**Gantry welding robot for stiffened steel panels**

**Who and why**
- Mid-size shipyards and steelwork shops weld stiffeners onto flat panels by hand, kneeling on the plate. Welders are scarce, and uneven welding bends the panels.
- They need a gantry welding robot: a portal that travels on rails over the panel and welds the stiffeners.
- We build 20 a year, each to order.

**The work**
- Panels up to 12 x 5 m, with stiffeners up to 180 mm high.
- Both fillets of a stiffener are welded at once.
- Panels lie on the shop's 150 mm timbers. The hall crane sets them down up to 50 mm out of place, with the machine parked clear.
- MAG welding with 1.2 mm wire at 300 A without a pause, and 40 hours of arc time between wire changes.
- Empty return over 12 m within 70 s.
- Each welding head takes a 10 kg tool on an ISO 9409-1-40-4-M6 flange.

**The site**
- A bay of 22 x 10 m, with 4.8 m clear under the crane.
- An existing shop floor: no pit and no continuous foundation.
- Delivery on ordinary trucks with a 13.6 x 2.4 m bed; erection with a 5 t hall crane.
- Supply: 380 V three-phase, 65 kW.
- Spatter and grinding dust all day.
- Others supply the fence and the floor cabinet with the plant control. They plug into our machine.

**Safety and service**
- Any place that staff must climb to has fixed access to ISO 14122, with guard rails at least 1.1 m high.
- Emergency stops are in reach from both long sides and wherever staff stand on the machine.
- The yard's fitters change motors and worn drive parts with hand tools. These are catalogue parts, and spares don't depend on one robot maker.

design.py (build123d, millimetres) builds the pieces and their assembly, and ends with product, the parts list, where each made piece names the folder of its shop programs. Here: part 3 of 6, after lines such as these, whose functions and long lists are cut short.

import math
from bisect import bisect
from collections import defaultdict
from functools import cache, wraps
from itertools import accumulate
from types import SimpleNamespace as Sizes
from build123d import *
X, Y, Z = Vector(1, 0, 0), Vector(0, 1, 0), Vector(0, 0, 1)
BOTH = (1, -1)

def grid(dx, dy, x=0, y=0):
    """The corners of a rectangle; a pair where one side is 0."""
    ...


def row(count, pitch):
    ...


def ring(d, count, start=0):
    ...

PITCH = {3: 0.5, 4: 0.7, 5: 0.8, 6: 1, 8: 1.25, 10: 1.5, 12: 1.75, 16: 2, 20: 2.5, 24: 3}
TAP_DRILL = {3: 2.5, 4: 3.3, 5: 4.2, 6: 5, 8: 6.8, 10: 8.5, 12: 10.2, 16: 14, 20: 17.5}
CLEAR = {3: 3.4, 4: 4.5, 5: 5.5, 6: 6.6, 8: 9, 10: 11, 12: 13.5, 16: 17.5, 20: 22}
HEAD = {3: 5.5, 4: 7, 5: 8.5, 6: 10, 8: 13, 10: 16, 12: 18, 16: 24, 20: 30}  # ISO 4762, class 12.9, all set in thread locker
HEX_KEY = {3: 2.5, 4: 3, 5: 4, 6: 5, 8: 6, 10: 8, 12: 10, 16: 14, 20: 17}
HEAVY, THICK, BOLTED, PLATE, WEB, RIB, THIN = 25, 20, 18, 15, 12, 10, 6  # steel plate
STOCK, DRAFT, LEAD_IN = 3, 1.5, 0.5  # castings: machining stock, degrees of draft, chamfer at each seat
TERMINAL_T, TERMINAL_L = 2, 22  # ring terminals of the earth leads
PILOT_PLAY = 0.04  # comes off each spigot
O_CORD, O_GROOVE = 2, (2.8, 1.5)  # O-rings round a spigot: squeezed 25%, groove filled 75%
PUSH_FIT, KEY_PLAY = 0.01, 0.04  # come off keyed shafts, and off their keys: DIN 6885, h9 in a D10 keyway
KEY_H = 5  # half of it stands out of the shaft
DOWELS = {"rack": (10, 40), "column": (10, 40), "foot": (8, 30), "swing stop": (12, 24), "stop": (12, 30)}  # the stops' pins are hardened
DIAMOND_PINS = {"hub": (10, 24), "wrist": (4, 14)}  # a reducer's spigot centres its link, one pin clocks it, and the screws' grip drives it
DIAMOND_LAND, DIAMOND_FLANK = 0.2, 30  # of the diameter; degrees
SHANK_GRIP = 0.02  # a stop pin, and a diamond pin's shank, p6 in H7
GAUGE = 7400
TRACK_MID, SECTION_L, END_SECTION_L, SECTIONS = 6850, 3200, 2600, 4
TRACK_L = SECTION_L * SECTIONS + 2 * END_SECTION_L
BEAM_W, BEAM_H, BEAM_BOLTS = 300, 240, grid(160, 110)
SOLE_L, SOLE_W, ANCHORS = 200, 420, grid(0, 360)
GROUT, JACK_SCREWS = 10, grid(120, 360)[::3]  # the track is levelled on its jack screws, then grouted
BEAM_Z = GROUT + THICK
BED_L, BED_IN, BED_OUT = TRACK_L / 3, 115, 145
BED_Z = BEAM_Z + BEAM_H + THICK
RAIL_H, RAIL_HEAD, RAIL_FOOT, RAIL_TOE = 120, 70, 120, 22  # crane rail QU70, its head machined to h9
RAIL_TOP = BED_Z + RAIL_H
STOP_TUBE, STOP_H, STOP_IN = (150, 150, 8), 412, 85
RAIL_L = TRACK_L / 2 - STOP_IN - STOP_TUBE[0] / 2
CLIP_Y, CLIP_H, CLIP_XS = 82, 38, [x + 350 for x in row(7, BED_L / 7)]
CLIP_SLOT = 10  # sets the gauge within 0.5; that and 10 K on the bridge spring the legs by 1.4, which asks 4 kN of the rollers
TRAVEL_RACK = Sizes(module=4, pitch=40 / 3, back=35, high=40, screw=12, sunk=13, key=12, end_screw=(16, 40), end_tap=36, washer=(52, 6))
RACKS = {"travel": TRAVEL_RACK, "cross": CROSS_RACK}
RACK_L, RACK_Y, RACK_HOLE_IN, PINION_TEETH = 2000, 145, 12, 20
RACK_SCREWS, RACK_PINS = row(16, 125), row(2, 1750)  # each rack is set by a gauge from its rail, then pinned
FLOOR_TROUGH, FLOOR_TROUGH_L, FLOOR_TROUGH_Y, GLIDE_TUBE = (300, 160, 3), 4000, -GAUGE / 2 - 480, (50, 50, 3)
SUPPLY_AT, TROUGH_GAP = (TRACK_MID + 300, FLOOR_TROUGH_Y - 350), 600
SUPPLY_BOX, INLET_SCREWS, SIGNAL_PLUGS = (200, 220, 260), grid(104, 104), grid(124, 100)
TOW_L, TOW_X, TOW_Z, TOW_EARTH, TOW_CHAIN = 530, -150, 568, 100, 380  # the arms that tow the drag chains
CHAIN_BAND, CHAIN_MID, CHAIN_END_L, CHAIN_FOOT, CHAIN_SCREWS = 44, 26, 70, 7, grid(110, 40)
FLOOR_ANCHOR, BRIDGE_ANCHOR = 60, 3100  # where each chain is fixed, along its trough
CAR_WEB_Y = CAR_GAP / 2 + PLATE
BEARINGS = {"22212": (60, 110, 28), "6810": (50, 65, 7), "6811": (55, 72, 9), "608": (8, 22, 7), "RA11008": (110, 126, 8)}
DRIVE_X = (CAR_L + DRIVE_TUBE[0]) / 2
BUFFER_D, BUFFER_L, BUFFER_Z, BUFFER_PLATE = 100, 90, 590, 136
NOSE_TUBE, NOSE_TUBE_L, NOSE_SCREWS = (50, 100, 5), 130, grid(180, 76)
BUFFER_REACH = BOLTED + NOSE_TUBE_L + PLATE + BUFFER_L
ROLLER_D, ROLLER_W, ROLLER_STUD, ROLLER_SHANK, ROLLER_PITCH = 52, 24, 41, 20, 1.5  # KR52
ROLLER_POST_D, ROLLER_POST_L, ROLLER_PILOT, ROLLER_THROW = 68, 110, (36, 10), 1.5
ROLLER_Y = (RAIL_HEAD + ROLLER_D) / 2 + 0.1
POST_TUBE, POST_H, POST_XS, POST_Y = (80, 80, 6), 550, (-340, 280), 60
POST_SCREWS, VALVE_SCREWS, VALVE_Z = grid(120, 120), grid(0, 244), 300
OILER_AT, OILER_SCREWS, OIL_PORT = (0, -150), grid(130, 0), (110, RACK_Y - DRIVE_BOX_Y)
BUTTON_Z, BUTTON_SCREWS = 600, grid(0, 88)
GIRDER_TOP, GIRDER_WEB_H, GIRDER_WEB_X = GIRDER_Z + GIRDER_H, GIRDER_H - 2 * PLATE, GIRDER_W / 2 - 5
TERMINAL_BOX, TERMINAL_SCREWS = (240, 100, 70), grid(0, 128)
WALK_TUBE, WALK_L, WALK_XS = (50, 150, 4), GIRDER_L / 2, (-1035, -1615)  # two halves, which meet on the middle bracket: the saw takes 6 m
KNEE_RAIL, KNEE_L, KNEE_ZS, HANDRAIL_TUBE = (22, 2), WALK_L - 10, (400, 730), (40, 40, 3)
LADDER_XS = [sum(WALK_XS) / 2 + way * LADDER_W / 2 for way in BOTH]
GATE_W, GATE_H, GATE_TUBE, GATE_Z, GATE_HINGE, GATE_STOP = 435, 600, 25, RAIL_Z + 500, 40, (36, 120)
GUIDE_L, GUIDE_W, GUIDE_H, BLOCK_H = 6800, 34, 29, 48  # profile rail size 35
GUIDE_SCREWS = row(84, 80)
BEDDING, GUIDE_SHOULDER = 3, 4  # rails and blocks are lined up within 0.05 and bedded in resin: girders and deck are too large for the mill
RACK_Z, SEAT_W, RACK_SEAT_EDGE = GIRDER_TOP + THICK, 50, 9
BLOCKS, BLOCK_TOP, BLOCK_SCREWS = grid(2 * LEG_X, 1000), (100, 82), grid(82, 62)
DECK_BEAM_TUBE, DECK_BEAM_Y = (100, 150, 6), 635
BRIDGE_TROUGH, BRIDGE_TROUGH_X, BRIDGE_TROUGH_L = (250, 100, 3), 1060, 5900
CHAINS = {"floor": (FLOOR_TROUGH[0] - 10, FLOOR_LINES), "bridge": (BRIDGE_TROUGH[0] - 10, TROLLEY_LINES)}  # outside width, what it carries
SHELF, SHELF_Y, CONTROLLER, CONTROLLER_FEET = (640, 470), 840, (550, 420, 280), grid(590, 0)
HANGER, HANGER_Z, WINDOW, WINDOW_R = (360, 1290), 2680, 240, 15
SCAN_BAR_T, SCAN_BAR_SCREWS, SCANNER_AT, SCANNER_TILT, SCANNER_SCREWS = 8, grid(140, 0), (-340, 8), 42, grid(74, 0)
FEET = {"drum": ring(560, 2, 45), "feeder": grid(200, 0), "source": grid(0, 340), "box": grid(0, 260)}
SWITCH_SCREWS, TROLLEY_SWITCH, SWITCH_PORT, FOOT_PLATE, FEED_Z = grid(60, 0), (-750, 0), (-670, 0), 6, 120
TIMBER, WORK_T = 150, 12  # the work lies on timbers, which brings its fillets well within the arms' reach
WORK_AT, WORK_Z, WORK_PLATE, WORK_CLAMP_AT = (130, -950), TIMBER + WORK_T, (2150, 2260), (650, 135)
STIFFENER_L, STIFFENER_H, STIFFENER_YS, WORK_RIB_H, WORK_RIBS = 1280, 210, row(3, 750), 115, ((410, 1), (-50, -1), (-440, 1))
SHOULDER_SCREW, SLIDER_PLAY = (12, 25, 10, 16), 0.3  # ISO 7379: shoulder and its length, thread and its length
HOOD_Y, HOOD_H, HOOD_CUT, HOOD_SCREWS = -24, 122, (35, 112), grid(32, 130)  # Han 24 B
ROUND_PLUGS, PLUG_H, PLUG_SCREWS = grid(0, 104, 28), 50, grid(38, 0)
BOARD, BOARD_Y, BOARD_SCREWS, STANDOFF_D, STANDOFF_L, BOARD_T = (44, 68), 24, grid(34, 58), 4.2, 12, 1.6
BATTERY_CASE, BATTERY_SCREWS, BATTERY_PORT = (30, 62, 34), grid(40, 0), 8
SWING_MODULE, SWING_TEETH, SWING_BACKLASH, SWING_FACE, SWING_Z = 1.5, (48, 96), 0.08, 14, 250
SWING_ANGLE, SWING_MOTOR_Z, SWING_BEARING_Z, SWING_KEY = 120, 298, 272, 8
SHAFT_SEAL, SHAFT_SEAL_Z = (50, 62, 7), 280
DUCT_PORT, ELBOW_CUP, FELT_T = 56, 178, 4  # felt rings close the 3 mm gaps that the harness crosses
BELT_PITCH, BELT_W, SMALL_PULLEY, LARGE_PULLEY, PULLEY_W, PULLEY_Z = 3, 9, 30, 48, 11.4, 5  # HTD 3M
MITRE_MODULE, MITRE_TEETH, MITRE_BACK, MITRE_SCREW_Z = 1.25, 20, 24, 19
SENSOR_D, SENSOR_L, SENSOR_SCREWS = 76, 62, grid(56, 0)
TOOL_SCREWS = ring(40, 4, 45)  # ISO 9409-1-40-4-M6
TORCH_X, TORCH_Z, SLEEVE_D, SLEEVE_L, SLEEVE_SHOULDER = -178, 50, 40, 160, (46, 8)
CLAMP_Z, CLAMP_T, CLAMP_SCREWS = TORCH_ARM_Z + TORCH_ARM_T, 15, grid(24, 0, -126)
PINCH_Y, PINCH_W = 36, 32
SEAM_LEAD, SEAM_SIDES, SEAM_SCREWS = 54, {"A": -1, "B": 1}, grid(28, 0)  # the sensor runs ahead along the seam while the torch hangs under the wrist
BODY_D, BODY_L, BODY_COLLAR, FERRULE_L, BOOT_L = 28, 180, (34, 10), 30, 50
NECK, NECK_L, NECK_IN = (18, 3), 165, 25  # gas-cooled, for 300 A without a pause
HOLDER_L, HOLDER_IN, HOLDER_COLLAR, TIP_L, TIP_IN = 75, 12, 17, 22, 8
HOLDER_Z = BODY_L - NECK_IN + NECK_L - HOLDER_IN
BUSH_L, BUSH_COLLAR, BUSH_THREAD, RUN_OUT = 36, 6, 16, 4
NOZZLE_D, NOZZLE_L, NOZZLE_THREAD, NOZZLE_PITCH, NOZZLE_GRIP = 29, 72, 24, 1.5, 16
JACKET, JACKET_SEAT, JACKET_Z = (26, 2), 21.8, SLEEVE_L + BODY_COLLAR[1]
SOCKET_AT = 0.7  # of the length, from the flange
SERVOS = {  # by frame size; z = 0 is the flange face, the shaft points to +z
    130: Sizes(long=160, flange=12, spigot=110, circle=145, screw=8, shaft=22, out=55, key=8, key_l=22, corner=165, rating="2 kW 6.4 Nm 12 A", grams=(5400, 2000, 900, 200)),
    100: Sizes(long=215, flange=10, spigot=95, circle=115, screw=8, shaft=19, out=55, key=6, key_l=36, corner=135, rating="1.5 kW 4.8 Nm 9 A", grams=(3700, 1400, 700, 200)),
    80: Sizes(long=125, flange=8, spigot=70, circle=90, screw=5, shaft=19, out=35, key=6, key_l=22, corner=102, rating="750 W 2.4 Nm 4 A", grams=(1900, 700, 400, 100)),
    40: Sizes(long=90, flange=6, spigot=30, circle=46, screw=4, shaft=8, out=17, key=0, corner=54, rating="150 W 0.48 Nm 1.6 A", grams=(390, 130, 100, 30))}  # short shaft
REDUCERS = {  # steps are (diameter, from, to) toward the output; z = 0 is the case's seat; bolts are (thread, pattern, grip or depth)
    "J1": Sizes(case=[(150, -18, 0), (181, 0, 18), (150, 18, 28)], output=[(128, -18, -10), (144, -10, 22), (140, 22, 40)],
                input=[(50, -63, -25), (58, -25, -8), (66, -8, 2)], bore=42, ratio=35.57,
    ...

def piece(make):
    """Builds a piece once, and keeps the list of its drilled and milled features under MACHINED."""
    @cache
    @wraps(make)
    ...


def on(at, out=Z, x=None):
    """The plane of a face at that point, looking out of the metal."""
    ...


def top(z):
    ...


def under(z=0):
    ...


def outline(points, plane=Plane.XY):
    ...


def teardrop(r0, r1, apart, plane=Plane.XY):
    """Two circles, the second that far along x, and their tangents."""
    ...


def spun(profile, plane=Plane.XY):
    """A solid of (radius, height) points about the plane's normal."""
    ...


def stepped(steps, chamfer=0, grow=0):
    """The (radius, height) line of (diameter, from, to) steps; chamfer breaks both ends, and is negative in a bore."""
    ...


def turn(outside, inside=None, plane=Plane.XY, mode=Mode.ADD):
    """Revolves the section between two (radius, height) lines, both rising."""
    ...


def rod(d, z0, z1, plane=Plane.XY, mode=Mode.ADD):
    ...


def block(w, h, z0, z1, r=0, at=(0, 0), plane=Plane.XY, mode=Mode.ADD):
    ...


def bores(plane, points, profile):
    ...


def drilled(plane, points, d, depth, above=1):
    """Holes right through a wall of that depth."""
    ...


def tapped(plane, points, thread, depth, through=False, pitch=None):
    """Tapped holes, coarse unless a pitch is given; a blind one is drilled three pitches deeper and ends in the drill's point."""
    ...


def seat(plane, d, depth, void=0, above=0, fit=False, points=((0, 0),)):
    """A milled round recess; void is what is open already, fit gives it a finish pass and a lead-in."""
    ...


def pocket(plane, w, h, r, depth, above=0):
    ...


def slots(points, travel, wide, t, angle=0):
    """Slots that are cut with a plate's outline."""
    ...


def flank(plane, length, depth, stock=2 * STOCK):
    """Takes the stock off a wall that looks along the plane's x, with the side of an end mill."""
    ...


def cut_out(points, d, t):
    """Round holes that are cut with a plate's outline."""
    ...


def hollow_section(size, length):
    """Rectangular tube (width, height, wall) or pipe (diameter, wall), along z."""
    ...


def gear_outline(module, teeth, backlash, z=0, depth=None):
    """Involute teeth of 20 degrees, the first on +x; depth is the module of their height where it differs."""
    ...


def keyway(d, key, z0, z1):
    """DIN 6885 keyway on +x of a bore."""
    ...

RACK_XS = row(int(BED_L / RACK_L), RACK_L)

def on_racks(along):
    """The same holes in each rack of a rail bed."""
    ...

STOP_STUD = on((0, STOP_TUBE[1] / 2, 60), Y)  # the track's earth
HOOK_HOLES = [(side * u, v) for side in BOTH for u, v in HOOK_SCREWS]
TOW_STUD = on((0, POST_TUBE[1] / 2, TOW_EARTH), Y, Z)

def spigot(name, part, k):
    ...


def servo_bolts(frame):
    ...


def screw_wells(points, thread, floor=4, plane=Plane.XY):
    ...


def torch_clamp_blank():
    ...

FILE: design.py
@piece
def make_torch_clamp():
    """Turned over on the second arm, so that both seam sensors lead."""
    with BuildPart() as part:
        add(torch_clamp_blank())
        tapped(top(CLAMP_T), CLAMP_SCREWS, 6, CLAMP_T, through=True)
        drilled(on((TORCH_X, -SEAM_LEAD, CLAMP_T)), SEAM_SCREWS, CLEAR[5], CLAMP_T)
        seat(on((TORCH_X, 0, CLAMP_T)), SLEEVE_D, CLAMP_T + 0.5, fit=True)
        near, far = (on((TORCH_X + side * PINCH_W / 2, PINCH_Y, CLAMP_T / 2), X * side) for side in (-1, 1))
        drilled(near, [(0, 0)], CLEAR[6], PINCH_W / 2 - 2.5)
        tapped(far, [(0, 0)], 6, PINCH_W / 2 - 2.5, through=True)
        pocket(on((TORCH_X, PINCH_Y - 2, CLAMP_T)), 5, 40, 2, CLAMP_T + 0.5)
    return part.part


@piece
def make_torch_sleeve():
    """Insulates the torch, so that no welding current passes the arm's bearings. The cable's ferrule draws it against the body's collar."""
    r, (shoulder, thick), face = SLEEVE_D / 2 - 0.02, SLEEVE_SHOULDER, CLAMP_Z - TORCH_Z
    with BuildPart() as part:  # the shoulder seats on the clamp, so that a changed torch keeps its tool point
        turn([(17, 0), (r, 15), (r, face - thick), (shoulder / 2, face - thick), (shoulder / 2, face), (r, face), (r, BODY_L - 1), (r - 1, BODY_L)],
             stepped([(BODY_D, 0, SLEEVE_L), (BODY_COLLAR[0] + 0.4, SLEEVE_L, BODY_L)], -0.5))
    return part.part


@piece
def make_torch_body():
    with BuildPart() as part:
        turn(stepped([(BODY_D - 0.1, 0, SLEEVE_L), (BODY_COLLAR[0], SLEEVE_L, JACKET_Z), (JACKET_SEAT, JACKET_Z, BODY_L)], 0.5),
             stepped([(TAP_DRILL[16], 0, BODY_L - NECK_IN), (NECK[0] + 0.1, BODY_L - NECK_IN, BODY_L)]))
        tapped(under(), [(0, 0)], 16, 22)
    return part.part


@piece
def make_torch_neck():
    with BuildPart() as part:
        hollow_section(NECK, NECK_L)
    return part.part


@piece
def make_neck_jacket():
    """Insulates the live neck and the holder's collar; the nozzle bush draws it against the body."""
    with BuildPart() as part:
        hollow_section(JACKET, HOLDER_Z + HOLDER_COLLAR - JACKET_Z)
    return part.part


@piece
def make_tip_holder():
    """Holds the contact tip, and the nozzle on an outside thread; the cross hole lets the gas into the nozzle."""
    nose = HOLDER_COLLAR + BUSH_L
    with BuildPart() as part:
        turn(stepped([(JACKET_SEAT, 0, HOLDER_COLLAR), (BUSH_THREAD, HOLDER_COLLAR, nose), (13, nose, HOLDER_L)], 0.5),
             stepped([(NECK[0] + 0.1, 0, HOLDER_IN), (TAP_DRILL[8], HOLDER_IN, HOLDER_L)]))
        tapped(top(HOLDER_L), [(0, 0)], 8, TIP_IN + 2)
        drilled(on((6.5, 0, nose + 6), X), [(0, 0)], 4, 13)
    return part.part


@piece
def make_nozzle():
    core, taper = (NOZZLE_THREAD - NOZZLE_PITCH) / 2, NOZZLE_L - 28
    with BuildPart() as part:
        turn([(NOZZLE_D / 2, 0), (NOZZLE_D / 2, taper), (10.5, NOZZLE_L)], [(core, 0), (core, taper), (8.5, NOZZLE_L)])
        tapped(under(), [(0, 0)], NOZZLE_THREAD, NOZZLE_GRIP + 3, pitch=NOZZLE_PITCH)
    return part.part


# ================================================================ bought parts
@piece
def make_screw(thread, length):
    with BuildPart() as part:
        turn(stepped([(thread, -length, 0), (HEAD[thread], 0, thread)], min(0.12 * thread, 0.6)))
        extrude(outline(ring(HEX_KEY[thread] / math.cos(math.pi / 6), 6), top(0.45 * thread)), thread, dir=Z, mode=Mode.SUBTRACT)
    return part.part


@piece
def make_anchor():
    """Stud, washer and nut; the 170 mm that are bonded in the foundation are left out."""
    with BuildPart() as part:
        add(core_of([(20, -BEAM_Z, 0), (37, 0, 3), (20, 3, 32)]))
        extrude(outline(ring(34.6, 6), top(3)), 18, dir=Z)
    return part.part


@piece
def make_set_screw(thread=3, length=6):
    with BuildPart() as part:
        turn(stepped([(thread, -length, 0)], 0.7 * PITCH[thread]))
        extrude(outline(ring(0.58 * thread, 6)), length / 3, dir=-Z, mode=Mode.SUBTRACT)
    return part.part


def make_jack_screw():
    return make_set_screw(16, BEAM_Z)


@piece
def make_nut():
    with BuildPart() as part:
        extrude(outline(ring(27.7, 6)), 14.8, dir=Z)
        cut_out([(0, 0)], 16, 14.8)
    return part.part


@piece
def make_dowel(d, length, grip=0):
    with BuildPart() as part:
        turn(stepped([(d + grip, 0, length)], d / 10))
    return part.part


@piece
def make_diamond_pin(d, length):
    """A round shank, and a head that bears along y only: along x its hole may lie 0.1 off."""
    land = DIAMOND_LAND * d / 2
    half = [(land, -d / 2), (land + d / 2 * math.tan(math.radians(DIAMOND_FLANK)), 0), (land, d / 2)]
    with BuildPart() as part:
        turn(stepped([(d + SHANK_GRIP, 0, length / 2), (d - PILOT_PLAY, length / 2, length)], d / 10))
        with BuildSketch(top(length / 2)):
            Circle(d)
            Polygon(*half, *((-x, -y) for x, y in half), mode=Mode.SUBTRACT)
        extrude(amount=length / 2, mode=Mode.SUBTRACT)
    return part.part


@piece
def make_end_washer(axis):
    """Clamps a pinion against its shaft's shoulder; the shaft ends 1 short of it."""
    (d, t), (thread, _) = RACKS[axis].washer, RACKS[axis].end_screw
    with BuildPart() as part:
        turn(stepped([(d, 0, t)], LEAD_IN), stepped([(CLEAR[thread], 0, t)]))
    return part.part


@piece
def make_shoulder_screw():
    d, length, thread, thread_l = SHOULDER_SCREW
    with BuildPart() as part:
        turn(stepped([(thread, -thread_l, 0), (d - 0.02, 0, length), (18, length, length + 9)], 0.6))
        extrude(outline(ring(6.9, 6), top(length + 4)), 5, dir=Z, mode=Mode.SUBTRACT)
    return part.part


@piece
def make_grout():
    with BuildPart() as part:
        block(SOLE_L, SOLE_W, 0, GROUT, 5)
        cut_out(ANCHORS, CLEAR[20], GROUT)
        cut_out(JACK_SCREWS, CLEAR[16], GROUT)
    return part.part


@piece
def make_guide_bed():
    """Cast under and round the foot of the aligned rail, so that it forms the seat and both shoulders."""
    with BuildPart() as part:
        block(GUIDE_L, SEAT_W, 0, BEDDING + GUIDE_SHOULDER)
        block(GUIDE_L, GUIDE_W, BEDDING, BEDDING + GUIDE_SHOULDER, mode=Mode.SUBTRACT)
        cut_out([(x, 0) for x in GUIDE_SCREWS], CLEAR[8], BEDDING)
    return part.part


@piece
def make_block_bed():
    with BuildPart() as part:
        block(*BLOCK_TOP, 0, BEDDING)
        cut_out(BLOCK_SCREWS, CLEAR[10], BEDDING)
    return part.part


def chain_lanes(chain):
    """Where each line lies across its drag chain."""
    wide, lines = CHAINS[chain]
    room = wide - 2 * CHAIN_BAND
    gap = (room - sum(lines.values())) / (len(lines) + 1)
    return {name: edge - d / 2 - room / 2 for (name, d), edge in zip(lines.items(), accumulate(d + gap for d in lines.values()))}


@piece
def make_chain_end(chain):
    """End link of a drag chain that runs along y, with the clamp that grips each line."""
    wide, lines = CHAINS[chain]
    with BuildPart() as part:
        block(wide, CHAIN_END_L, 0, CHAIN_FOOT)
        block(wide, 16, 0, 2 * CHAIN_MID - 6)
        for x in row(2, wide - CHAIN_BAND):
            block(CHAIN_BAND, CHAIN_END_L, 0, 2 * CHAIN_MID - 2, at=(x, 0))
        for name, x in chain_lanes(chain).items():
            rod(lines[name] + 0.4, -9, 9, on((x, 0, CHAIN_MID), Y), Mode.SUBTRACT)
        cut_out(CHAIN_SCREWS, CLEAR[5], CHAIN_FOOT)
    return part.part


@piece
def make_gate(which):
    """The leaf swings about z; spring and switch lie in the knuckles of the hinge bar."""
    r = GATE_TUBE / 2
    with BuildPart() as part:
        if which == "leaf":
            rod(12, -r - 24, GATE_H + r + 24)
            for x in (0, GATE_W):
                rod(GATE_TUBE, -r, GATE_H + r, on((x, 0, 0)))
            for z in (0, GATE_H / 2, GATE_H):
                rod(GATE_TUBE - 5, 0, GATE_W, on((0, 0, z), X))
        else:
            block(8, 28, -r - 30, GATE_H + r + 30, at=(4 - GATE_HINGE, 0))
            for z0, z1 in ((-r - 30, -r), (GATE_H + r + 0.2, GATE_H + r + 30)):
                block(GATE_HINGE, 28, z0, z1, at=(-GATE_HINGE / 2, 0))
                rod(28, z0, z1)
            rod(12.1, -r - 25, GATE_H + r + 25, mode=Mode.SUBTRACT)
    return part.part


@piece
def make_cover_handle():
    """Drawn folded flat."""
    with BuildPart() as part:
        block(130, 80, 0, 2, 6)
        block(120, 60, 2, 10, 16)
        block(104, 44, 2, 10, 8, mode=Mode.SUBTRACT)
        block(70, 14, 2, 12, at=(0, -26))
    return part.part

@piece
def make_shaft_seal():
    bore, outer, width = SHAFT_SEAL
    with BuildPart() as part:
        turn(stepped([(outer + 0.2, 0, width)], 0.5), [(bore / 2 + 2, 0), (bore / 2, 2), (bore / 2, 3), (bore / 2 + 1, width)])
    return part.part


@piece
def make_nozzle_bush():
    nose = BUSH_COLLAR + NOZZLE_GRIP
    with BuildPart() as part:
        turn(stepped([(NOZZLE_D, 0, BUSH_COLLAR), (NOZZLE_THREAD, BUSH_COLLAR, nose), (22, nose, BUSH_L)], 0.4),
             stepped([(BUSH_THREAD + 0.5, 0, RUN_OUT), (TAP_DRILL[BUSH_THREAD], RUN_OUT, BUSH_L)]))
        tapped(top(BUSH_L), [(0, 0)], BUSH_THREAD, BUSH_L - RUN_OUT, through=True)
    return part.part


@piece
def make_cable_boot():
    """Covers the live ferrule."""
    with BuildPart() as part:
        turn([(16, -BOOT_L), (19, -FERRULE_L - 2), (19, 0)], stepped([(28.4, -BOOT_L, -FERRULE_L), (31.4, -FERRULE_L, 0)]))
    return part.part


@piece
def make_arm_controller():
    with BuildPart() as part:
        housing(*CONTROLLER, CONTROLLER_FEET, 8)
    return part.part


@piece
def make_battery_case():
    with BuildPart() as part:
        housing(*BATTERY_CASE, BATTERY_SCREWS, 4, 4)
    return part.part


@piece
def make_o_ring(bore):
    with BuildPart() as part:
        Torus((bore + O_CORD) / 2, O_CORD / 2)
    return part.part


@piece
def make_felt_ring(bore):
    with BuildPart() as part:
        turn(stepped([(bore + 8, 0, FELT_T)]), stepped([(bore, 0, FELT_T)]))
    return part.part


def make_grease_plug():
    return make_set_screw(8, 10)


@piece
def make_bearing(name, which):
    bore, outer, width = BEARINGS[name]
    split = bore + (outer - bore) / 3
    small, large = (bore, split) if which == "inner" else (split + 0.1, outer)
    with BuildPart() as part:
        turn(stepped([(large, 0, width)], 0.3), stepped([(small, 0, width)], -0.3))
    return part.part


def core_of(steps, grow=0):
    line = stepped(steps, grow=grow)
    return spun([(0, line[0][1]), *line, (0, line[-1][1])])


def rotor_steps(frame):
    """Encoder disc, brake disc, magnet drum and shaft."""
    servo = SERVOS[frame]
    marks = [-servo.long * f for f in (0.93, 0.9, 0.73, 0.68, 0.55)] + [-servo.flange - 6, servo.out]
    sizes = (0.45 * frame, servo.shaft, 0.62 * frame, servo.shaft, 0.55 * frame, servo.shaft - (PUSH_FIT if servo.key else 0.02))
    return list(zip(sizes, marks, marks[1:]))


@piece
def make_servo(frame, which):
    servo = SERVOS[frame]
    z0, z1 = (-servo.long * f for f in {"stator": (0.6, 0), "brake": (0.8, 0.6), "encoder": (1, 0.8), "rotor": (0, 0)}[which])
    with BuildPart() as part:
        if which == "rotor":
            add(core_of(rotor_steps(frame)))
            if servo.key:
                block(KEY_H, servo.key - KEY_PLAY, servo.out - 2 - servo.key_l, servo.out - 2, at=(servo.shaft / 2, 0))
            else:
                block(2, 8, 4, servo.out, at=(4.5, 0), mode=Mode.SUBTRACT)
        else:
            block(frame, frame, z0, z1)
            rod(servo.corner if which != "encoder" else 0.85 * frame, z0, z1, mode=Mode.INTERSECT)
            relief = servo.circle / 2 - HEAD[servo.screw] / 2 - 0.8
            for angle in (45, 135, 225, 315):
                block(frame, frame, -servo.long, -servo.flange, at=(relief + frame / 2, 0), plane=Plane(Rot(0, 0, angle)), mode=Mode.SUBTRACT)
            if which == "stator":
                rod(servo.spigot - PILOT_PLAY, 0, 5 if frame >= 100 else 3)
                drilled(Plane.XY, servo_bolts(frame), CLEAR[servo.screw], servo.flange)
            elif which == "brake":  # keyed socket of the one lead for power, brake and encoder
                rod(0.16 * min(frame, servo.long) + 3, 0.4 * frame, socket_reach(frame), on((0, 0, -SOCKET_AT * servo.long), X))
            add(core_of(rotor_steps(frame), 0.04), mode=Mode.SUBTRACT)
    return part.part


def socket_reach(frame):
    return frame / 2 + (2 if frame == 40 else 12)


@piece
def make_reducer(name, which):
    unit = REDUCERS[name]
    servo = SERVOS.get({"J2": 130, "J3": 80, "travel": 130, "cross": 80}.get(name))
    with BuildPart() as part:
        play = 0 if (name, which) == ("J1", "input") else PUSH_FIT if which == "output" and name in RACKS else 0.02 if which == "input" else PILOT_PLAY
        add(core_of([(d - play, a, b) for d, a, b in getattr(unit, which)]))
        if which != "input":
            add(core_of(unit.input, 0.04), mode=Mode.SUBTRACT)
        if unit.bore:
            rod(unit.bore, -100, 100, mode=Mode.SUBTRACT)
        if which == "case":
            add(core_of(unit.output, 0.04), mode=Mode.SUBTRACT)
            thread, bolts, grip = unit.case_bolts
            flange_top = max(unit.case)[2]
            tapped(under(), bolts, thread, grip) if name == "J4" else drilled(top(flange_top), bolts, CLEAR[thread], grip)
            if name in RACKS:  # square flanges, with the motor's seat at the back
                back = unit.case[0][1]
                rod(servo.corner, back, back + 22)
                block(unit.square, unit.square, back, 200, mode=Mode.INTERSECT)
                add(core_of([(servo.spigot, back, back + 5.5), (unit.input[0][0] + 0.1, back + 5.5, back + 23)]), mode=Mode.SUBTRACT)
                tapped(under(back), servo_bolts(unit.servo), servo.screw, 16)
                bores(top(back), bolts, [(0, -1), (HEAD[thread] / 2 - 2.2, -1), (HEAD[thread] / 2 - 2.2, 23), (0, 23)])
        elif which == "output":
            d, shoulder, end = unit.output[-1]
            if name in RACKS:
                block(KEY_H, RACKS[name].key - KEY_PLAY, shoulder + 2, end - 2, at=(d / 2, 0))
                tapped(top(end), [(0, 0)], RACKS[name].end_screw[0], RACKS[name].end_tap)  # centre hole DIN 332 D
            elif name == "J4":
                drilled(top(unit.output[-2][2]), unit.output_bolts[1], CLEAR[5], unit.output_bolts[2])
            else:
                tapped(top(end), unit.output_bolts[1], unit.output_bolts[0], unit.output_bolts[2])
            if hasattr(unit, "pins"):
                pin, length = DIAMOND_PINS[unit.pins[0]]
                drilled(top(end), unit.pins[1], pin, length / 2)
            if name == "J6":  # ISO 9409-1-40-4-M6: pilot and pin hole
                rod(25, end - 4, end, mode=Mode.SUBTRACT)
                rod(6, end - 6, end, on((20, 0, 0)), Mode.SUBTRACT)
        else:
            d, start, end = unit.input[0]
            if servo:
                rod(servo.shaft, start, end - 3, mode=Mode.SUBTRACT)
                keyway(servo.shaft, servo.key, start, end - 3)
            elif name == "J1":
                block(KEY_H, SWING_KEY - KEY_PLAY, end - SWING_FACE, end, at=(d / 2, 0))
            else:
                block(2, d, start, start + 14, at=(d / 2 + 0.5, 0), mode=Mode.SUBTRACT)
    return part.part


def pulley_r(teeth):
    return teeth * BELT_PITCH / math.tau - 0.38


PULLEYS = {SMALL_PULLEY: (8, PULLEY_W / 2), LARGE_PULLEY: (30, -4.5)}  # bore, height of the set screw


@piece
def make_pulley(teeth):
    r, (bore, screw_z) = pulley_r(teeth), PULLEYS[teeth]
    hub = [(2 * r - 2, 2 * screw_z, 0)] if screw_z < 0 else []
    with BuildPart() as part:
        add(core_of([*hub, (2 * r + 4, 0, 1), (2 * r, 1, PULLEY_W - 1), (2 * r + 4, PULLEY_W - 1, PULLEY_W)]))
        rod(bore, -10, PULLEY_W, mode=Mode.SUBTRACT)
        with BuildSketch(top(1)), PolarLocations(r, teeth, 180 / teeth):
            Rectangle(2.4, 1.6)
        extrude(amount=PULLEY_W - 2, mode=Mode.SUBTRACT)
        tapped(on((r - 1, 0, screw_z), X), [(0, 0)], 3, r - 1 - bore / 2, through=True)
        rod(3, r - 1, r + 1, on((0, 0, screw_z), X), Mode.SUBTRACT)
    return part.part


@piece
def make_belt(teeth, centres):
    large, small = pulley_r(teeth), pulley_r(SMALL_PULLEY)
    with BuildPart() as part:
        extrude(teardrop(large + 1.3, small + 1.3, centres, top(1.2)), BELT_W)
        extrude(teardrop(large + 0.02, small + 0.02, centres, top(1.2)), BELT_W, mode=Mode.SUBTRACT)
    return part.part


@piece
def make_mitre_gear():
    """Straight bevel teeth about z, with the cone's apex at the origin."""
    m, r, root2, angle = MITRE_MODULE, MITRE_MODULE * MITRE_TEETH / 2, math.sqrt(2), math.radians(20)

    def flank(rise):
        lean = math.acos(min(r * root2 * math.cos(angle) / (r * root2 + rise), 1))
        half = (math.pi * m / 2 - 0.12) / (2 * r * root2) + math.tan(angle) - angle - math.tan(lean) + lean
        return (r + rise / root2) / (r - rise / root2), half * root2

    tooth = [flank(m * rise) for rise in (-1.25, -0.4, 0.3, 1)]
    tooth = [(s, -a) for s, a in tooth] + tooth[::-1]
    star = [(s * math.cos(math.tau * k / MITRE_TEETH + a), s * math.sin(math.tau * k / MITRE_TEETH + a)) for k in range(MITRE_TEETH) for s, a in tooth]
    with BuildPart() as part:
        loft([outline([(x * z, y * z) for x, y in star], top(z)) for z in (8.5, 14)], ruled=True)
        add(spun([(0, 8.5), (2 * r - 8.5, 8.5), (2 * r - 14, 14), (0, 14)]), mode=Mode.INTERSECT)
        rod(20, 14, MITRE_BACK)
        rod(8, 0, MITRE_BACK, mode=Mode.SUBTRACT)
        tapped(on((10, 0, MITRE_SCREW_Z), X), [(0, 0)], 3, 6, through=True)
    return part.part


@piece
def make_rack(axis):
    """Pitch line on y = 0, teeth toward +y; the helix is drawn straight."""
    rack = RACKS[axis]
    lean = math.tan(math.radians(20))
    teeth = [(x + side * (rack.pitch / 4 - 0.1 - y * lean), y) for x in row(round(RACK_L / rack.pitch), rack.pitch)
             for side, y in ((-1, -1.25 * rack.module), (-1, rack.module), (1, rack.module), (1, -1.25 * rack.module))]
    ends = [(RACK_L / 2, teeth[0][1]), (RACK_L / 2, -rack.back), (-RACK_L / 2, -rack.back), (-RACK_L / 2, teeth[0][1])]
    with BuildPart() as part:
        extrude(outline(teeth + ends), rack.high, dir=Z)
        screw_wells([(x, RACK_HOLE_IN - rack.back) for x in RACK_SCREWS], rack.screw, rack.high - rack.sunk)
        cut_out([(x, RACK_HOLE_IN - rack.back) for x in RACK_PINS], DOWELS["rack"][0], rack.high)
    return part.part


@piece
def make_pinion(axis):
    rack, bore = RACKS[axis], spigot(axis, "output", -1)
    with BuildPart() as part:
        extrude(gear_outline(rack.pitch / math.pi, PINION_TEETH, 0.2, depth=rack.module), rack.high, dir=Z)
        bores(Plane.XY, [(0, 0)], [(0, 0), *stepped([(bore, 0, rack.high)], -LEAD_IN), (0, rack.high)])
        keyway(bore, rack.key, 0, rack.high)
    return part.part


@piece
def make_rail():
    half = [(RAIL_FOOT / 2, 0), (RAIL_FOOT / 2, RAIL_TOE), (42, RAIL_TOE), (14, 34), (14, 80), (RAIL_HEAD / 2, 88), (RAIL_HEAD / 2, RAIL_H - 4), (RAIL_HEAD / 2 - 4, RAIL_H)]
    with BuildPart() as part:
        extrude(outline(half + [(-y, z) for y, z in half[::-1]], Plane.YZ), RAIL_L / 2, both=True)
    return part.part


@piece
def make_rail_clip():
    toe = RAIL_FOOT / 2 - CLIP_Y
    with BuildPart() as part:
        extrude(outline([(toe, 0), (24, 0), (24, CLIP_H - 8), (16, CLIP_H), (toe - 8, CLIP_H), (toe - 15, CLIP_H - 8), (toe - 15, RAIL_TOE), (toe, RAIL_TOE)], Plane.YZ), 60, both=True)
        slots([(0, 0)], CLIP_SLOT, CLEAR[16], CLIP_H, 90)
    return part.part


@piece
def make_guide_rail():
    with BuildPart() as part:
        extrude(guide_section(0), GUIDE_L / 2, both=True)
        screw_wells([(x, 0) for x in GUIDE_SCREWS], 8, GUIDE_H - 12)
    return part.part


def guide_section(play):
    half = [(GUIDE_W / 2 + play, 0), (GUIDE_W / 2 + play, 10), (12 + play, 14), (12 + play, 18 - play), (GUIDE_W / 2 + play, 22 - play), (GUIDE_W / 2 + play, GUIDE_H + play)]
    return outline(half + [(-y, z) for y, z in half[::-1]], Plane.YZ)


@piece
def make_guide_block():
    with BuildPart() as part:
        block(112, 70, 7.5, BLOCK_H - 1)
        block(*BLOCK_TOP[::-1], BLOCK_H - 20, BLOCK_H)
        extrude(guide_section(0.04), 60, both=True, mode=Mode.SUBTRACT)
        tapped(top(BLOCK_H), [(v, u) for u, v in BLOCK_SCREWS], 10, 20, through=True)
    return part.part


@piece
def make_buffer():
    with BuildPart() as part:
        rod(BUFFER_D, 0, BUFFER_L)
        fillet(part.edges().sort_by(Axis.Z)[-1], 12)
        rod(12, -14, 0)
    return part.part


@piece
def make_cam_follower():
    with BuildPart() as part:
        add(core_of([(20, -ROLLER_STUD, 0), (34, 0, 1), (ROLLER_D, 1, 1 + ROLLER_W)]))
    return part.part


def housing(w, h, high, screws, thread, r=8):
    """A bought unit's case, on a foot 6 thick that reaches its screws."""
    block(w, h, 0, high, r)
    for x, y in screws:
        extrude(teardrop(1.5 * thread + 1, 1.5 * thread, math.hypot(x, y), on((0, 0, 0), Z, Vector(x, y))), FOOT_PLATE)
    cut_out(screws, CLEAR[thread], FOOT_PLATE)


@piece
def make_wire_drum():
    with BuildPart() as part:
        housing(200, 200, 20, FEET["drum"], 8)
        add(core_of([(520, 0, 25), (510, 25, 770), (520, 770, 800)]))
        add(spun([(0, 800), (250, 800), (20, 980), (0, 980)]))
    return part.part


@piece
def make_wire_feeder():
    """Four geared rolls on the side of the motor case; the power pin looks along -y."""
    with BuildPart() as part:
        housing(150, 260, 200, FEET["feeder"], 8, 14)
        for y, z in grid(70, 44, 0, FEED_Z):
            add(core_of([(42, 0, 12), (20, 12, 22)]).moved(on((75, y, z), X).location))
        rod(34, 130, 150, on((0, 0, FEED_Z), -Y))
    return part.part


@piece
def make_power_source():
    with BuildPart() as part:
        housing(420, 300, 620, FEET["source"], 8, 16)
    return part.part


INLET_FACE = on((-SUPPLY_BOX[0] / 2, 0, 170), -X)


@piece
def make_trolley_box():
    with BuildPart() as part:
        housing(*SUPPLY_BOX, FEET["box"], 8)
    return part.part


@piece
def make_junction_box():
    with BuildPart() as part:
        add(make_trolley_box())
        block(*HOOD_CUT, SUPPLY_BOX[2] - 20, SUPPLY_BOX[2], 2, mode=Mode.SUBTRACT)
        tapped(INLET_FACE, INLET_SCREWS, 6, 10)
        tapped(top(SUPPLY_BOX[2]), HOOD_SCREWS, 4, 7)
        drilled(top(SUPPLY_BOX[2]), SIGNAL_PLUGS, 20.6, 20)
        tapped(top(SUPPLY_BOX[2]), [(x + u, y + v) for x, y in SIGNAL_PLUGS for u, v in PLUG_SCREWS], 4, 7)
    return part.part


@piece
def make_mains_inlet():
    """IEC 60309, 125 A."""
    with BuildPart() as part:
        block(130, 130, 0, FOOT_PLATE, 10)
        turn(stepped([(110, FOOT_PLATE, 40), (82, 40, 115)]), stepped([(74, FOOT_PLATE, 115)]))
        cut_out(INLET_SCREWS, CLEAR[6], FOOT_PLATE)
        for x, y in ring(42, 4):
            rod(10, FOOT_PLATE, 105, on((x, y, 0)))
    return part.part


@piece
def make_terminal_box():
    with BuildPart() as part:
        housing(*TERMINAL_BOX, TERMINAL_SCREWS, 6)
    return part.part


@piece
def make_grommet(hole):
    """Its ribs grip the hole's wall."""
    ribs = [(hole / 2 + grip, z + rise) for z in (-8, -5) for grip, rise in ((-0.5, 0), (0.4, 2))]
    with BuildPart() as part:
        turn([*ribs, (hole / 2 - 0.5, -2), *stepped([(hole - 1, -1, 0), (hole + 7, 0, 4)])[1:]], stepped([(hole - 6, -8, 4)]))
    return part.part


@piece
def make_tube_plug():
    bore = KNEE_RAIL[0] - 2 * KNEE_RAIL[1]
    with BuildPart() as part:
        add(core_of([(bore - 1, -10, -7), (bore + 0.8, -7, -5), (bore - 1, -5, 0), (KNEE_RAIL[0], 0, 3)]))
    return part.part


@piece
def make_edge_guard():
    with BuildPart() as part:
        block(WINDOW + 16, WINDOW + 16, -3, 0, WINDOW_R + 8)
        block(WINDOW, WINDOW, 0, THICK + 2, WINDOW_R)
        block(WINDOW - 6, WINDOW - 6, -3, THICK + 2, WINDOW_R - 3, mode=Mode.SUBTRACT)
    return part.part


@piece
def make_ring_terminal():
    with BuildPart() as part:
        extrude(teardrop(6.5, 4, TERMINAL_L - 4), TERMINAL_T)
        block(12, 7, 0, 7, at=(TERMINAL_L - 6, 0))
        cut_out([(0, 0)], 6.4, TERMINAL_T)
    return part.part


@piece
def make_oiler():
    with BuildPart() as part:
        housing(100, 100, 90, OILER_SCREWS, 8)
        rod(90, 90, 240)
    return part.part


@piece
def make_limit_switch():
    with BuildPart() as part:
        housing(40, 40, 44, SWITCH_SCREWS, 5, 3)
    return part.part


@piece
def make_stop_button():
    with BuildPart() as part:
        housing(68, 68, 55, BUTTON_SCREWS, 5, 6)
        add(core_of([(24, 55, 70), (40, 70, 84)]))
    return part.part


@piece
def make_valve_box():
    with BuildPart() as part:
        housing(140, 220, 70, VALVE_SCREWS, 6)
    return part.part


@piece
def make_torch_cleaner():
    """Air reamer under a clamp, with a wire cutter and a spray bottle."""
    with BuildPart() as part:
        block(156, 156, 0, 20, 10)
        block(150, 30, 20, 280, 5, at=(0, 50))
        block(130, 110, 225, 270, 8, at=(0, 5))
        rod(76, 20, 190, on((-10, -10, 0)))
        rod(20, 190, 225, on((-10, -10, 0)))
        rod(32, 235, 270, on((-10, -10, 0)), Mode.SUBTRACT)
        rod(44, 30, 160, on((62, 16, 0)))
        block(40, 60, 120, 180, 4, at=(-76, 10))
        tapped(under(), POST_SCREWS, 10, 20, through=True)
    return part.part


@piece
def make_scanner():
    with BuildPart() as part:
        housing(56, 50, 58, SCANNER_SCREWS, 5, 5)
        block(56, 130, 0, 58, 5, at=(0, 50))
        rod(46, 110, 180, on((0, 0, 30), Y))
    return part.part


@piece
def make_hood():
    """Han 24 B bulkhead socket with its latched hood."""
    with BuildPart() as part:
        block(43, 140, 0, FOOT_PLATE, 4)
        block(43, 118, 0, 28, 4)
        cut_out(HOOD_SCREWS, CLEAR[4], FOOT_PLATE)
        block(33, 108, -18, 0)
        extrude(outline([(-57, 28), (57, 28), (57, 66), (25, 100), (-25, 100), (-57, 66)], Plane.YZ), 20, both=True)
        rod(36, 100, HOOD_H)
    return part.part


@piece
def make_round_plug():
    with BuildPart() as part:
        housing(18, 18, FOOT_PLATE, PLUG_SCREWS, 4, 2)
        add(core_of([(20, -14, 0), (28, 0, 14), (22, 14, 34), (16, 34, PLUG_H)]))
    return part.part


@piece
def make_standoff():
    with BuildPart() as part:
        rod(STANDOFF_D, 0, STANDOFF_L)
        rod(3, 0, STANDOFF_L, mode=Mode.SUBTRACT)
    return part.part


@piece
def make_eye_bolt():
    with BuildPart() as part:
        add(core_of([(8, -13, 0), (20, 0, 6)]))
        add(Solid.make_torus(14, 4, on((0, 0, 20), X)))
    return part.part


@piece
def make_collision_sensor():
    with BuildPart() as part:
        add(core_of([(25 - PILOT_PLAY, -3, 0), (SENSOR_D - 10, 0, 14), (SENSOR_D, 14, SENSOR_L)]))
        rod(5.98, -5, 0, on((20, 0, 0)))
        screw_wells(TOOL_SCREWS, 6, 12)
        tapped(top(SENSOR_L), SENSOR_SCREWS, 6, 15)
    return part.part


@piece
def make_seam_sensor():
    with BuildPart() as part:
        block(56, 40, 0, 80, 5)
        rod(22, 78, 80, mode=Mode.SUBTRACT)
        tapped(under(), SEAM_SCREWS, 5, 12)
    return part.part


@piece
def make_contact_tip():
    with BuildPart() as part:
        turn([(4, -TIP_IN), (4, 0), (5, 0), (5, TIP_L - 6), (3, TIP_L)], stepped([(4.2, -TIP_IN, 3 - TIP_IN), (1.4, 3 - TIP_IN, TIP_L)]))
    return part.part


@piece
def make_torch_cable_end():
    """The ferrule brings current and gas; the liner leads the wire on into the contact tip."""
    with BuildPart() as part:
        turn(stepped([(32, -FERRULE_L, 0), (16, 0, 18)], 1), stepped([(10, -FERRULE_L, 18)]))
        block(12, 2, -FERRULE_L, 6 - FERRULE_L)
        rod(4, -FERRULE_L, HOLDER_Z + HOLDER_L - TIP_IN + 2.5)
        rod(1.8, -FERRULE_L, HOLDER_Z + HOLDER_L, mode=Mode.SUBTRACT)
    return part.part


@piece
def make_work_clamp():
    with BuildPart() as part:
        block(70, 50, 0, 60, 6)
        rod(30, 60, 85)
    return part.part


@piece
def make_work_panel():
    """The tacked panel on its timbers."""
    with BuildPart() as part:
        for y in row(3, STIFFENER_YS[-1]):
            block(1600, TIMBER, 0, TIMBER, at=(0, y))
        block(*WORK_PLATE, TIMBER, WORK_Z)
        for y in STIFFENER_YS:
            block(STIFFENER_L, WORK_T, WORK_Z, WORK_Z + STIFFENER_H, at=(-30, y))
        for x, side in WORK_RIBS:
            block(WORK_T, STIFFENER_YS[-1], WORK_Z, WORK_Z + WORK_RIB_H, at=(x, side * STIFFENER_YS[-1] / 2))
    return part.part


# ================================================================ where the pieces go, and in what order
PLACES, BODIES = defaultdict(list), defaultdict(list, track=[])
JOINS, JOINTS, COUPLES, DRIVES, STOPS, TOOLS, CABLES, MOUNTED, FLOWS = ([] for _ in range(9))


def at(x, y, z, out=Z, across=None):
    return on((x, y, z), out, across).location


class Bench:
    """One assembly, built step by step; places and ways are given in its frame."""

    def __init__(self, frame, body, steps=None):
        self.frame, self.body, self.steps = frame, body, [] if steps is None else steps

    def moved(self, place=Location(), body=None):
        """The same assembly, seen from another frame or body."""
        return Bench(self.frame * place, body or self.body, self.steps)

    def aside(self, place=Location(), body=None):
        return Bench(self.frame * place, body or self.body)

    def into(self, other):
        return Bench(self.frame, self.body, other.steps)

    def point(self, *p):
        return [round(v, 3) for v in (self.frame * Pos(*p)).position]

    def way(self, v):
        return [round(c, 8) for c in (self.frame * Pos(v)).position - self.frame.position]

    def copy(self, name, place=Location(), body=None):
        PLACES[name].append(self.frame * place)
        BODIES[body or self.body].append(copy := f"{name}-{len(PLACES[name])}")
        return copy

    def step(self, copies, way, travel):
        self.steps.append({"put": list(copies), "from": self.way(way), "travel": travel} if self.steps else {"put": list(copies)})
        return copies

    def put(self, name, places=Location(), way=Z, travel=60, **joins):
        copies = [self.copy(name, place) for place in (places if isinstance(places, list) else [places])]
        JOINS.extend([a, b, kind] for kind, others in joins.items() for a in copies for b in others)
        return self.step(copies, way, travel)

    def screws(self, thread, length, plane, points, singly=False, brought=None, flare=0):
        """brought: the further move that takes a screw out of a nook; flare: the share by which it first moves out from its circle."""
        for batch in [[p] for p in points] if singly else [points]:
            self.put(f"Screw M{thread}x{length}", [plane.location * Pos(*p) for p in batch], plane.z_dir, length + thread)
            if brought:
                aside = [(plane.from_local_coords((*batch[0], 0)) - plane.origin) * flare] * bool(flare)
                self.steps[-1] = {"put": self.steps[-1]["put"], "path": [self.way(move) for move in (plane.z_dir * (length + thread), *aside, brought)]}

    def dowels(self, use, plane, points, into, deep=None, travel=70):
        """Pressed into a face, by half their length unless deep says otherwise."""
        d, length = DOWELS[use]
        return self.put(f"Dowel {d}x{length}", [plane.location * Pos(*p, -(deep or length / 2)) for p in points], plane.z_dir, travel, press=into)

    def diamond_pin(self, joint, plane, into):
        """Pressed in by half its length, with its lands across the radius; either pin hole of the reducer's output takes it."""
        use, ((x, y), _) = REDUCERS[joint].pins
        d, length = DIAMOND_PINS[use]
        place = plane.location * Pos(x, y, -length / 2) * Rot(0, 0, math.degrees(math.atan2(y, x)))
        self.put(f"Diamond pin {d}x{length}", place, plane.z_dir, 70, press=into)

    def pour(self, name, place, between):
        copy = self.copy(name, place)
        JOINS.extend([copy, other, "glue"] for other in between)
        self.steps.append({"put": [copy], "in_place": "poured"})
        return copy

    def o_ring(self, name, plane):
        """Laid in its groove in that face."""
        self.put(name, plane.offset(-O_GROOVE[1] / 2).location, plane.z_dir)

    def chain_end(self, chain, plane, screw_length):
        self.put(f"{chain.capitalize()} chain end", plane.location, plane.z_dir, 200)
        self.screws(5, screw_length, plane.offset(CHAIN_FOOT), CHAIN_SCREWS)

    def fit(self, group, way=Z, travel=200):
        name = f"{group.steps[0].get('group') or group.steps[0]['put'][0]} group"
        self.steps.append({"group": name, "steps": group.steps})
        self.steps.append({"put": ["@" + name], "from": self.way(way), "travel": travel})

    def hinge(self, body, parent, name=None, axis=Z, **more):
        JOINTS.append({"name": name or body, "type": "hinge", "on": parent, "moves": body, "at": self.point(0, 0, 0), "axis": self.way(axis), **more})

    def bearing(self, name, place, way, inner_body, outer_body, shaft=(), housing=(), joins=("press", "press")):
        inner, outer = self.copy(f"Bearing {name} inner", place, inner_body), self.copy(f"Bearing {name} outer", place, outer_body)
        JOINS.extend([[inner, other, joins[0]] for other in shaft] + [[outer, other, joins[1]] for other in housing])
        return self.step([inner, outer], way, 40)

    def servo(self, frame, rotor_body, turn_by=0, travel=80):
        """Stator, rotor, brake and encoder; it comes from behind its flange."""
        self.hinge(rotor_body, self.body)
        return self.step([self.copy(f"Servo {frame} {part}", Rot(0, 0, turn_by * (part == "rotor")), rotor_body if part == "rotor" else None) for part in SERVO_PARTS], -Z, travel)

    def servo_screws(self, frame, length):
        self.screws(SERVOS[frame].screw, length, under(-SERVOS[frame].flange), servo_bolts(frame)[1::2] if frame == 40 else servo_bolts(frame))

    def reducer(self, name, output_body, input_body, output_turn=0, input_turn=0, way=Z, travel=100):
        self.hinge(input_body, self.body)
        parts = zip(REDUCER_PARTS, (0, output_turn, input_turn), (None, output_body, input_body))
        return self.step([self.copy(f"{name.capitalize()} reducer {part}", Rot(0, 0, angle), body) for part, angle, body in parts], way, travel)

    def earth(self, plane):
        """A ring terminal under a screw of its own; its lead leaves along the plane's x."""
        self.put("Ring terminal", plane.location, plane.z_dir, 20)
        self.screws(6, 8, plane.offset(TERMINAL_T), [(0, 0)])

    def via(self, *points):
        """Points of a cable on this body: (x, y, z), or (x, y, z, direction)."""
        return [[self.body, self.point(*p[:3]), *[self.way(v.normalized()) for v in p[3:]]] for p in points]


SERVO_PARTS, REDUCER_PARTS = ("stator", "rotor", "brake", "encoder"), ("case", "output", "input")


def couple(follows, drive, between, **how):
    COUPLES.append({"follows": follows, "drive": drive, "between": between, **how})


def drive(joint, motor, rated, peak, speed, **more):
    DRIVES.append({"joint": joint, "by": motor[:2], "rated": rated, "peak": peak, "speed": speed, "brake": True, **more})


def geared_servo(bench, frame, gearbox, body, screw_length, turn_by=0):
    """A servo whose keyed shaft slides into a reducer's input sleeve."""
    JOINTS[:] = [joint for joint in JOINTS if joint["name"] != body]
    bench = bench.moved(Rot(0, 0, turn_by))
    motor = bench.servo(frame, body, -turn_by)
    bench.servo_screws(frame, screw_length)
    return motor, bench


def rack_drive(bench, axis, label, rack_turn, rack_at, flange_screw, motor_screw):
    """Planetary reducer, pinion and servo, upright on a plate. The rack's x lies at rack_turn, and the pinion rack_at along it."""
    unit, rack = REDUCERS[axis], RACKS[axis]
    per_mm = 360 / (PINION_TEETH * rack.pitch)
    phase = 90 + rack_at * per_mm - rack_turn
    down = bench.moved(under().location)
    group = down.aside()
    gearbox = group.reducer(axis, f"{label} pinion", f"{label} rotor", phase)
    group.hinge(f"{label} pinion", bench.body)
    shoulder = group.moved(Pos(0, 0, unit.output[-1][1]) * Rot(0, 0, phase), f"{label} pinion")
    pinion = shoulder.put(f"{axis.capitalize()} pinion")
    shoulder.put(f"{axis.capitalize()} end washer", Pos(0, 0, rack.high))
    shoulder.screws(*rack.end_screw, top(rack.high + rack.washer[1]), [(0, 0)])
    down.fit(group, -Z, 600)
    thread, bolts, grip = unit.case_bolts
    down.screws(thread, flange_screw, under(-grip), bolts, singly=True, brought=Z * -400, flare=0.4)
    motor, seat_of = geared_servo(down.moved(Pos(0, 0, unit.case[0][1])), unit.servo, gearbox, f"{label} rotor", motor_screw, 180)
    couple(f"{label} rotor", f"{label} pinion", [gearbox[2], gearbox[1]], ratio=unit.ratio, unit=True)
    return motor, pinion[0], per_mm, seat_of


def lay_track(site, side):
    track = site.moved(Pos(TRACK_MID, side * GAUGE / 2, 0) * Rot(0, 0, 90 - 90 * side))
    sole_xs, mid = [-TRACK_L / 2, *row(SECTIONS + 1, SECTION_L), TRACK_L / 2], BEAM_Z + BEAM_H / 2
    soles = track.put("Sole plate", [Pos(x, 0, GROUT) for x in sole_xs])
    track.put("Jack screw", [Pos(x + u, v, BEAM_Z) for x in sole_xs for u, v in JACK_SCREWS])
    MOUNTED.extend(track.put("Anchor", [Pos(x + u, v, BEAM_Z) for x in sole_xs for u, v in ANCHORS], travel=200))
    tops = []
    for k, (x0, x1, rib_x) in enumerate(zip(sole_xs, sole_xs[1:], row(SECTIONS + 2, SECTION_L))):
        beam, kind, x = track.aside(), "Beam" if x1 - x0 == SECTION_L else "Short", (x0 + x1) / 2
        foot = beam.put(f"{kind} flange", Pos(x, 0, BEAM_Z), weld=soles[k:k + 2])
        web = beam.put(f"{kind} web", at(x, RIB / 2, mid, -Y), weld=foot)
        tops += beam.put(f"{kind} flange", Pos(x, 0, BEAM_Z + BEAM_H - PLATE), weld=web)
        for way, end in zip(BOTH, (x1, x0)):
            beam.put("Beam rib", at(rib_x - RIB / 2, way * (BEAM_W + RIB) / 4, mid, X), Y * way, 200, weld=web)
            beam.put("Beam end", at(end - way * PLATE, 0, mid, X * way), X * way, weld=web)
        track.fit(beam, travel=300)
    for name, way in (("Screw M16x55", 1), ("Nut M16", -1)):
        for out in BOTH:
            joint = [track.copy(name, at(x + way * PLATE, u, mid + v, X * way)) for x in sole_xs[1:-1] for u, v in BEAM_BOLTS if u * out > 0]
            track.steps.append({"put": joint, "path": [track.way(X * way * 75), track.way(Y * out * BEAM_W)]})
    bed_xs, racks = row(3, BED_L), []
    beds = [track.put("Rail bed", Pos(x, 0, BED_Z - THICK), weld=tops[2 * k:2 * k + 2]) for k, x in enumerate(bed_xs)]
    stops = [track.put("Track stop", Pos(x, 0, BED_Z), weld=bed)[0] for x, bed in zip(row(2, TRACK_L - 2 * STOP_IN), beds[::2])]
    earthed = track.moved(Pos(STOP_IN - TRACK_L / 2, 0, BED_Z))
    earthed.earth(STOP_STUD)
    rails = [track.put("Rail", Pos(x, 0, BED_Z), travel=450)[0] for x in row(2, RAIL_L)]
    for x, way, stop in zip(row(2, TRACK_L - 2 * STOP_IN), BOTH, stops):
        track.put("Switch vane", at(x, 0, BED_Z + STOP_H, Z, X * way), weld=[stop])
    for bed_x, plate in zip(bed_xs, beds):
        bed = track.moved(Pos(bed_x, 0, BED_Z))
        clips = [(x, way * CLIP_Y) for x in CLIP_XS + [0] * (bed_x == 0) for way in BOTH if bed_x + x < RAIL_L]  # one pair spans the rails' joint
        bed.put("Rail clip", [Pos(x, y) * Rot(0, 0, 180 * (y < 0)) for x, y in clips], travel=130)
        bed.screws(16, 55, top(CLIP_H), clips)
        for x in RACK_XS:
            racks += bed.put("Travel rack", Pos(x, RACK_Y, 0))
        bed.screws(12, 45, top(TRAVEL_RACK.high - TRAVEL_RACK.sunk), on_racks(RACK_SCREWS))
        bed.dowels("rack", Plane.XY, on_racks(RACK_PINS), plate)
    MOUNTED.extend([track.pour("Grout", Pos(x, 0, 0), [sole]) for x, sole in zip(sole_xs, soles)])
    return Sizes(rail=rails[::side][0], rack=racks[::side][int((DRIVE_X - TRACK_MID + TRACK_L / 2) // RACK_L)], stops=stops[::side], earthed=earthed)


def buffer_bracket(car, x, end, with_switch):
    """Rail hooks, buffer and two guide rollers at one end of a carriage; its z points along the rail."""
    for way in BOTH:
        car.put("Rail hook", at(x + (end - way) * PLATE / 2, 0, RAIL_TOP, X * way, Y * way), Y * way, 320)
    car.screws(12, 30, on((x + end * PLATE, 0, RAIL_TOP), X * end, Y * end), HOOK_HOLES)
    bracket = car.aside(at(x, 0, BUFFER_Z, X * end, Y * end))
    back = bracket.put("Buffer back")
    tube = bracket.put("Buffer tube", Pos(0, 0, BOLTED), weld=back)
    below, above = (bracket.moved(at(0, way * NOSE_TUBE[1] / 2, BOLTED + NOSE_TUBE_L / 2, Y * way)) for way in (-1, 1))
    below.put("Roller plate", weld=tube + back)
    above.put("Buffer rib", weld=tube + back)
    bracket.put("Buffer plate", Pos(0, 0, BOLTED + NOSE_TUBE_L), weld=tube)
    posts = [at(u, 0, THICK + ROLLER_POST_L, -Z, Y) for u in row(2, 2 * ROLLER_Y)]
    below.put("Roller post", posts)
    below.screws(20, 40, under(), grid(2 * ROLLER_Y, 0))
    below.put("Cam follower", [post * at(ROLLER_THROW, 0, 0, -Z) for post in posts])
    buffer = bracket.put("Buffer", Pos(0, 0, BUFFER_REACH - BUFFER_L))
    if with_switch:
        above.put("Limit switch", Pos(0, 0, RIB))
        above.screws(5, 12, top(RIB + FOOT_PLATE), SWITCH_SCREWS)
    car.fit(bracket, Z, 700 if end > 0 else 400)
    bracket.into(car).screws(12, 30, top(BOLTED), NOSE_SCREWS)
    return buffer[0]


FLOOR_CHAIN_AT = (SUPPLY_AT[0] - TROUGH_GAP / 2 - FLOOR_ANCHOR, FLOOR_TROUGH_Y, FLOOR_TROUGH[2])
BRIDGE_CHAIN_AT = (BRIDGE_TROUGH_X, BRIDGE_TROUGH_L - GUIDE_L / 2 - BRIDGE_ANCHOR, GIRDER_TOP + BRIDGE_TROUGH[2])
GATE_AT = (LADDER_XS[1] + GATE_HINGE, -WALK_L - HANDRAIL_TUBE[1] / 2, GATE_Z)

CARRIAGE_TOW = at(TOW_X, -GAUGE / 2 - CAR_WEB_Y, TOW_Z, -Y)
TROLLEY_TOW = at(BRIDGE_TROUGH_X - TOW_CHAIN, -DECK_BEAM_Y, DECK_BEAM_TUBE[1] + POST_TUBE[1] / 2, X)


def tow_arm(bench, carrier):
    bench.put("Tow arm", weld=[carrier], travel=300)
    bench.earth(TOW_STUD)
